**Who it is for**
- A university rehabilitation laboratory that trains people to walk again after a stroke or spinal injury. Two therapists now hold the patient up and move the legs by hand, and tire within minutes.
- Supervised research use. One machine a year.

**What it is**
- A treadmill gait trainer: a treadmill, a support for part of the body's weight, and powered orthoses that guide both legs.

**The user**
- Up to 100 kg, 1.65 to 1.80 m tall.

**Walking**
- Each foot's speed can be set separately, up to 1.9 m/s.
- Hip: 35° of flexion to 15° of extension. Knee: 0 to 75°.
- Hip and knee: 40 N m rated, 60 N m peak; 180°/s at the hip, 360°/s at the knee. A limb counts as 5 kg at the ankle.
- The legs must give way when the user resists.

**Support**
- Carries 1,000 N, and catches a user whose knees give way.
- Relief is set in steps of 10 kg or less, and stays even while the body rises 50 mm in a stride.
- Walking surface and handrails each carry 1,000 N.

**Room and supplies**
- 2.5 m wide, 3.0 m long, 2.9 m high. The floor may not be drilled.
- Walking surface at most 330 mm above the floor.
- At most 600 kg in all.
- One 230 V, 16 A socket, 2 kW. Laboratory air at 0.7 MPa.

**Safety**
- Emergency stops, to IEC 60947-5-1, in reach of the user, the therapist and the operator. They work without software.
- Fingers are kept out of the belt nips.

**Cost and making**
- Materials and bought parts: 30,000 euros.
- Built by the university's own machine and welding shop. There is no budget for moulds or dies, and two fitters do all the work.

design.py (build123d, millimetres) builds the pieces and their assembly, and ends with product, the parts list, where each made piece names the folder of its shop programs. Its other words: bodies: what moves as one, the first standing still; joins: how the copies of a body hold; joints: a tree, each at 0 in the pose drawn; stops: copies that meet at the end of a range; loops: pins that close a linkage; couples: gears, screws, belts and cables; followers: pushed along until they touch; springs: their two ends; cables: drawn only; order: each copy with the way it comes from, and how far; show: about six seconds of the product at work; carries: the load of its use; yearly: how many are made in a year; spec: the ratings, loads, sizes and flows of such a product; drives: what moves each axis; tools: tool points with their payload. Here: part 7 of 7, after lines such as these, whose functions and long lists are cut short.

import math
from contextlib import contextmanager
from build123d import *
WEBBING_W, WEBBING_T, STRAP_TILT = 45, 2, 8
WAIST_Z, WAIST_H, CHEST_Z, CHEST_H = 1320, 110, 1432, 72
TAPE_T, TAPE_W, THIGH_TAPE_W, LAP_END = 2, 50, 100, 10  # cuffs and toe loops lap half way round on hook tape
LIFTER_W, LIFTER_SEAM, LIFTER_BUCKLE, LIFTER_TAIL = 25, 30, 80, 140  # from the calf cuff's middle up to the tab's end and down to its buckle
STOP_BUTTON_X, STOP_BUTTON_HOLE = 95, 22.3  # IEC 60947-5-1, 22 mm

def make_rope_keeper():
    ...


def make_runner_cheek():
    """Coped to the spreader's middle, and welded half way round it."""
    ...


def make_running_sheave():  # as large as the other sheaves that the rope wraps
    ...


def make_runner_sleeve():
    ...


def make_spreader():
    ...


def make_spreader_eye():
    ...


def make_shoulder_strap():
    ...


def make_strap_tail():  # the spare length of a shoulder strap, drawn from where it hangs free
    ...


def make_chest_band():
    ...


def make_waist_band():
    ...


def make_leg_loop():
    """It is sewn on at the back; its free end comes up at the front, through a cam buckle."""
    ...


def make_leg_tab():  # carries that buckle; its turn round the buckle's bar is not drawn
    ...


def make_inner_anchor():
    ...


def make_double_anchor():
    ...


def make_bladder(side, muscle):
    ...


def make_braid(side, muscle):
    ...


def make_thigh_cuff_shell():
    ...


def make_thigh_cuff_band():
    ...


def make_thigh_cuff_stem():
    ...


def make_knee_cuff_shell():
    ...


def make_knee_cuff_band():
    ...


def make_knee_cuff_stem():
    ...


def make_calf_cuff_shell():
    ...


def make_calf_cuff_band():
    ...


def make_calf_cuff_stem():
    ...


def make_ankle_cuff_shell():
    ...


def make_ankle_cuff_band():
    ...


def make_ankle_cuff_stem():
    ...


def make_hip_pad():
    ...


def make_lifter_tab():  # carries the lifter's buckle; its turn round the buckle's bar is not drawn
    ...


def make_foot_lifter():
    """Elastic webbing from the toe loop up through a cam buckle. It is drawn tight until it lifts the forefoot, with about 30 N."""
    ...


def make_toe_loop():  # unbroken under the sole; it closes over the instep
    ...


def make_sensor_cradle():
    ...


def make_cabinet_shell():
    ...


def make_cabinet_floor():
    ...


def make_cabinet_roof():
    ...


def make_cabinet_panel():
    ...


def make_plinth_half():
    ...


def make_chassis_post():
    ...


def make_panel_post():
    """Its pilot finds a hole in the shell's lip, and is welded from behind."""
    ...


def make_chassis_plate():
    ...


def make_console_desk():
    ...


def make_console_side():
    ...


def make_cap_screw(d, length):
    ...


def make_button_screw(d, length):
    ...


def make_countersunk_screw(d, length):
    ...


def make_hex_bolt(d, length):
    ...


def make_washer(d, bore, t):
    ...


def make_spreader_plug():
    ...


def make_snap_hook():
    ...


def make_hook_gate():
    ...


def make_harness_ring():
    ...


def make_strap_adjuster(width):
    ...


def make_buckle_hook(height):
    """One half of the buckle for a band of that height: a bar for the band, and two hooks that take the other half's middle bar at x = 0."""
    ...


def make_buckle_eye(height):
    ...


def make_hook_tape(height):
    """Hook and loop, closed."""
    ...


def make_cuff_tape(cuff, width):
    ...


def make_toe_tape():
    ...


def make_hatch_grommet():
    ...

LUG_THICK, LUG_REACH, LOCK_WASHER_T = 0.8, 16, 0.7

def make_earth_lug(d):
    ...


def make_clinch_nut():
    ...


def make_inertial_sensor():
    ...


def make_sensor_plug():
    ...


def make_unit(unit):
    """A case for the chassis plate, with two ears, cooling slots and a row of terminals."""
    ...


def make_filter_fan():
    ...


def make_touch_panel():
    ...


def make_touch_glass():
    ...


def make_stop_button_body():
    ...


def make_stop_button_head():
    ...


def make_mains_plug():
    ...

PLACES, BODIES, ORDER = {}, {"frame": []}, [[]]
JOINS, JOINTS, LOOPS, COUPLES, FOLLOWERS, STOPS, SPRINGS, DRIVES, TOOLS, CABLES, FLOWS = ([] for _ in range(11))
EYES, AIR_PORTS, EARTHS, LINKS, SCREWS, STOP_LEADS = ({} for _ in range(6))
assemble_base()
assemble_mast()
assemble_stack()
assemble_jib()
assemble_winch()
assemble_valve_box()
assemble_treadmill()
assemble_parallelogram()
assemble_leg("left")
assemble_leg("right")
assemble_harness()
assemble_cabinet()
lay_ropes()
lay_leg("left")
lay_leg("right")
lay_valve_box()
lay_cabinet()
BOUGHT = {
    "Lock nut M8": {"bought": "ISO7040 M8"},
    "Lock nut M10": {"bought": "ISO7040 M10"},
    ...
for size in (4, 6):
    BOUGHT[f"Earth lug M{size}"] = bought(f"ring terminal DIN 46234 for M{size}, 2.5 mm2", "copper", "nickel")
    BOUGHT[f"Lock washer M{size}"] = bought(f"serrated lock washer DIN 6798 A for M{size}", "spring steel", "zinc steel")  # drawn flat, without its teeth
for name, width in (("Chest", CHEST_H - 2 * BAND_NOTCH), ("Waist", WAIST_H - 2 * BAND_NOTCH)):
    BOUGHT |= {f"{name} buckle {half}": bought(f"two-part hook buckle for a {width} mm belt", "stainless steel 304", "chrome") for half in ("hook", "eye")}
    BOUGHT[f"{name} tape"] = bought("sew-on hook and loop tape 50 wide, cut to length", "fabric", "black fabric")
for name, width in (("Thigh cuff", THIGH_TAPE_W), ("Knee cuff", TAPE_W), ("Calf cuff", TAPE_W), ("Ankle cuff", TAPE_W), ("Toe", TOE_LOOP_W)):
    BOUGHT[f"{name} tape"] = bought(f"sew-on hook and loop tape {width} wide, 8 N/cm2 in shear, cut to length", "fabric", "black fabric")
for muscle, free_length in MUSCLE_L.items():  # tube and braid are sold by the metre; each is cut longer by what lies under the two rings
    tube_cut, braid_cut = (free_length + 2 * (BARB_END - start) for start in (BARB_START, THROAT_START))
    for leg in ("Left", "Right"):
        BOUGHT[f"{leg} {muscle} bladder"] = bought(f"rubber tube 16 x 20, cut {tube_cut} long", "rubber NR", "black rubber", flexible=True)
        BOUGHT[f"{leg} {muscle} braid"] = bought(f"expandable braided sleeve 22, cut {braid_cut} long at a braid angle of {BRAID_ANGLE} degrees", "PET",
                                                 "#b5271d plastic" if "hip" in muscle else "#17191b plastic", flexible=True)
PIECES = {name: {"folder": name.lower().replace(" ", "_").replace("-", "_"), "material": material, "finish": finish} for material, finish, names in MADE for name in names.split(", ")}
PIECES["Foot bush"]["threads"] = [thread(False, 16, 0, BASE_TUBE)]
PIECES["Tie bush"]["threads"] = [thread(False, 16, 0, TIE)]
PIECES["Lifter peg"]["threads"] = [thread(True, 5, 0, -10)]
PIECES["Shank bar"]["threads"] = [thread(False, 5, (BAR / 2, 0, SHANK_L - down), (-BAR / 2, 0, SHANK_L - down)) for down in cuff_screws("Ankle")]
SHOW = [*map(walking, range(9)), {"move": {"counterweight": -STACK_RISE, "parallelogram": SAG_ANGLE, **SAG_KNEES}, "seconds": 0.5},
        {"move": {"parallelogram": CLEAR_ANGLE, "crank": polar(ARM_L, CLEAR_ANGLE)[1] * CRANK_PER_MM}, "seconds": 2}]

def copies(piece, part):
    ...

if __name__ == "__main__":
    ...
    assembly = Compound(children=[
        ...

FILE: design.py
        *copies("Left knee extensor braid", make_braid("left", "knee extensor")),  # Left knee extensor braid
        *copies("Left knee flexor bladder", make_bladder("left", "knee flexor")),  # Left knee flexor bladder
        *copies("Left knee flexor braid", make_braid("left", "knee flexor")),  # Left knee flexor braid
        *copies("Left rectus bladder", make_bladder("left", "rectus")),  # Left rectus bladder
        *copies("Left rectus braid", make_braid("left", "rectus")),  # Left rectus braid
        *copies("Left hamstring bladder", make_bladder("left", "hamstring")),  # Left hamstring bladder
        *copies("Left hamstring braid", make_braid("left", "hamstring")),  # Left hamstring braid
        *copies("Double anchor", make_double_anchor()),  # Double anchor
        *copies("Inner anchor", make_inner_anchor()),  # Inner anchor
        *copies("Thigh cuff stem", make_thigh_cuff_stem()),  # Thigh cuff stem
        *copies("Thigh cuff shell", make_thigh_cuff_shell()),  # Thigh cuff shell
        *copies("Countersunk screw M5x16", make_countersunk_screw(5, 16)),  # Countersunk screw M5x16
        *copies("Thigh cuff band", make_thigh_cuff_band()),  # Thigh cuff band
        *copies("Thigh cuff tape", make_cuff_tape("Thigh", THIGH_TAPE_W)),  # Thigh cuff tape
        *copies("Knee cuff stem", make_knee_cuff_stem()),  # Knee cuff stem
        *copies("Knee cuff shell", make_knee_cuff_shell()),  # Knee cuff shell
        *copies("Countersunk screw M5x40", make_countersunk_screw(5, 40)),  # Countersunk screw M5x40
        *copies("Knee cuff band", make_knee_cuff_band()),  # Knee cuff band
        *copies("Knee cuff tape", make_cuff_tape("Knee", TAPE_W)),  # Knee cuff tape
        *copies("Calf cuff stem", make_calf_cuff_stem()),  # Calf cuff stem
        *copies("Calf cuff shell", make_calf_cuff_shell()),  # Calf cuff shell
        *copies("Countersunk screw M5x50", make_countersunk_screw(5, 50)),  # Countersunk screw M5x50
        *copies("Calf cuff band", make_calf_cuff_band()),  # Calf cuff band
        *copies("Calf cuff tape", make_cuff_tape("Calf", TAPE_W)),  # Calf cuff tape
        *copies("Ankle cuff stem", make_ankle_cuff_stem()),  # Ankle cuff stem
        *copies("Ankle cuff shell", make_ankle_cuff_shell()),  # Ankle cuff shell
        *copies("Countersunk screw M5x70", make_countersunk_screw(5, 70)),  # Countersunk screw M5x70
        *copies("Ankle cuff band", make_ankle_cuff_band()),  # Ankle cuff band
        *copies("Ankle cuff tape", make_cuff_tape("Ankle", TAPE_W)),  # Ankle cuff tape
        *copies("Hip pad", make_hip_pad()),  # Hip pad
        *copies("Lifter tab", make_lifter_tab()),  # Lifter tab
        *copies("Lifter buckle", make_strap_adjuster(LIFTER_W)),  # Lifter buckle
        *copies("Foot lifter", make_foot_lifter()),  # Foot lifter
        *copies("Toe loop", make_toe_loop()),  # Toe loop
        *copies("Toe tape", make_toe_tape()),  # Toe tape
        *copies("Sensor cradle", make_sensor_cradle()),  # Sensor cradle
        *copies("Inertial sensor", make_inertial_sensor()),  # Inertial sensor
        *copies("Sensor plug", make_sensor_plug()),  # Sensor plug
        *copies("Right hip flexor bladder", make_bladder("right", "hip flexor")),  # Right hip flexor bladder
        *copies("Right hip flexor braid", make_braid("right", "hip flexor")),  # Right hip flexor braid
        *copies("Right hip extensor bladder", make_bladder("right", "hip extensor")),  # Right hip extensor bladder
        *copies("Right hip extensor braid", make_braid("right", "hip extensor")),  # Right hip extensor braid
        *copies("Right knee extensor bladder", make_bladder("right", "knee extensor")),  # Right knee extensor bladder
        *copies("Right knee extensor braid", make_braid("right", "knee extensor")),  # Right knee extensor braid
        *copies("Right knee flexor bladder", make_bladder("right", "knee flexor")),  # Right knee flexor bladder
        *copies("Right knee flexor braid", make_braid("right", "knee flexor")),  # Right knee flexor braid
        *copies("Right rectus bladder", make_bladder("right", "rectus")),  # Right rectus bladder
        *copies("Right rectus braid", make_braid("right", "rectus")),  # Right rectus braid
        *copies("Right hamstring bladder", make_bladder("right", "hamstring")),  # Right hamstring bladder
        *copies("Right hamstring braid", make_braid("right", "hamstring")),  # Right hamstring braid
        *copies("Spreader", make_spreader()),  # Spreader
        *copies("Runner cheek", make_runner_cheek()),  # Runner cheek
        *copies("Rope keeper", make_rope_keeper()),  # Rope keeper
        *copies("Spreader eye", make_spreader_eye()),  # Spreader eye
        *copies("Runner sleeve", make_runner_sleeve()),  # Runner sleeve
        *copies("Running sheave", make_running_sheave()),  # Running sheave
        *copies("Hex bolt M10x40", make_hex_bolt(10, 40)),  # Hex bolt M10x40
        *copies("Spreader plug", make_spreader_plug()),  # Spreader plug
        *copies("Snap hook", make_snap_hook()),  # Snap hook
        *copies("Harness ring", make_harness_ring()),  # Harness ring
        *copies("Hook gate", make_hook_gate()),  # Hook gate
        *copies("Shoulder strap", make_shoulder_strap()),  # Shoulder strap
        *copies("Strap tail", make_strap_tail()),  # Strap tail
        *copies("Strap adjuster", make_strap_adjuster(WEBBING_W)),  # Strap adjuster
        *copies("Chest band", make_chest_band()),  # Chest band
        *copies("Chest buckle hook", make_buckle_hook(CHEST_H)),  # Chest buckle hook
        *copies("Chest buckle eye", make_buckle_eye(CHEST_H)),  # Chest buckle eye
        *copies("Chest tape", make_hook_tape(CHEST_H)),  # Chest tape
        *copies("Waist band", make_waist_band()),  # Waist band
        *copies("Waist buckle hook", make_buckle_hook(WAIST_H)),  # Waist buckle hook
        *copies("Waist buckle eye", make_buckle_eye(WAIST_H)),  # Waist buckle eye
        *copies("Waist tape", make_hook_tape(WAIST_H)),  # Waist tape
        *copies("Leg loop", make_leg_loop()),  # Leg loop
        *copies("Leg tab", make_leg_tab()),  # Leg tab
        *copies("Cabinet shell", make_cabinet_shell()),  # Cabinet shell
        *copies("Chassis post", make_chassis_post()),  # Chassis post
        *copies("Panel post", make_panel_post()),  # Panel post
        *copies("Cabinet floor", make_cabinet_floor()),  # Cabinet floor
        *copies("Cabinet roof", make_cabinet_roof()),  # Cabinet roof
        *copies("Plinth half", make_plinth_half()),  # Plinth half
        *copies("Chassis plate", make_chassis_plate()),  # Chassis plate
        *copies("Lock washer M6", make_washer(11, 6.4, LOCK_WASHER_T)),  # Lock washer M6
        *copies("Earth lug M6", make_earth_lug(6)),  # Earth lug M6
        *copies("Cap screw M6x8", make_cap_screw(6, 8)),  # Cap screw M6x8
        *copies("Filter fan", make_filter_fan()),  # Filter fan
        *copies("Inverter", make_unit("Inverter")),  # Inverter
        *copies("Power supply", make_unit("Power supply")),  # Power supply
        *copies("Contactor", make_unit("Contactor")),  # Contactor
        *copies("Safety relay", make_unit("Safety relay")),  # Safety relay
        *copies("Circuit breaker", make_unit("Circuit breaker")),  # Circuit breaker
        *copies("Real-time computer", make_unit("Real-time computer")),  # Real-time computer
        *copies("Hatch grommet", make_hatch_grommet()),  # Hatch grommet
        *copies("Console desk", make_console_desk()),  # Console desk
        *copies("Clinch nut", make_clinch_nut()),  # Clinch nut
        *copies("Console side", make_console_side()),  # Console side
        *copies("Touch glass", make_touch_glass()),  # Touch glass
        *copies("Touch panel", make_touch_panel()),  # Touch panel
        *copies("Stop button disc", make_washer(60, STOP_BUTTON_HOLE, 1)),  # Stop button disc
        *copies("Stop button body", make_stop_button_body()),  # Stop button body
        *copies("Stop button head", make_stop_button_head()),  # Stop button head
        *copies("Stop button nut", make_washer(29, 22, 6)),  # Stop button nut
        *copies("Cabinet panel", make_cabinet_panel()),  # Cabinet panel
        *copies("Button screw M6x10", make_button_screw(6, 10)),  # Button screw M6x10
        *copies("Mains plug", make_mains_plug()),  # Mains plug
    ])

product = {
    "name": "AIRGAIT treadmill gait trainer",
    "yearly": 1,
    "pieces": PIECES | BOUGHT | SCREWS,
    "bodies": BODIES,
    "joins": JOINS,
    "joints": JOINTS,
    "stops": STOPS,
    "loops": LOOPS,
    "couples": COUPLES,
    "followers": FOLLOWERS,
    "springs": SPRINGS,
    "drives": DRIVES,
    "tools": TOOLS,
    # 230 V, 16 A: plug, residual-current breaker, and from there the 24 V supply and, through the contactor, both inverters.
    # Earth: a green wire each to chassis plate, cabinet shell and side panel; a core of each motor's cable; and from the left motor to the treadmill's frame.
    # Belt motors, 230 V 3.3 A each: each has an inverter of 4.2 A, an orange cable, and a grey lead from its thermistor to that same inverter.
    # 24 V, 6.5 A: safety relay 0.2 A, contactor coil 0.3 A, controller 1.7 A, touch panel 0.3 A, fan 0.2 A, and 1.9 A along the black lead from the relay
    #   to the interface board. One core of that lead is steady; the relay switches the other, which alone feeds the 12 regulators with their
    #   pressure sensors (0.14 A a lead) and the dump valve (0.13 A).
    # 5 V, 0.1 A, from the board's regulator on the steady core: four angle sensors and the inertial sensor, a lead each.
    # The trunk carries signals only, on a ground of their own: 12 set points, 12 pressures, 4 angles, and the inertial sensor's RS-485 pair.
    # The safety relay's two channels (24 V, 50 mA) run in series through the console's stop button (grey lead), the station on the handrail (black lead
    #   in the rail), the fall switch and the station on the pelvis bar (black lead to the mast, and on along the tubes), and both inverters' fault contacts.
    #   When it opens, dump valve and regulators vent the muscles without the controller, and the contactor drops both inverters at once, so that
    #   the belts run down on friction. The key switch resets it; its third position, for stepping in the air, bridges the fall switch and keeps the contactor off.
    # Air: inlet, reducer at 6 bar, dump valve, manifold with a relief valve at 6.5, O-ring, regulator at 5 or less, tee, and a 6 mm tube to each muscle.
    "cables": CABLES,
    "order": ORDER[0],
    "show": SHOW,
    "carries": [{"on": ["Spreader-1"], "newtons": 1000}, {"on": ["Deck-1"], "newtons": 1000}, {"on": ["Handrail-1", "Handrail-2"], "newtons": 1000}],
    "spec": {"grams": 525000, "volts": 230, "watts": 2000, "flows": FLOWS},
}
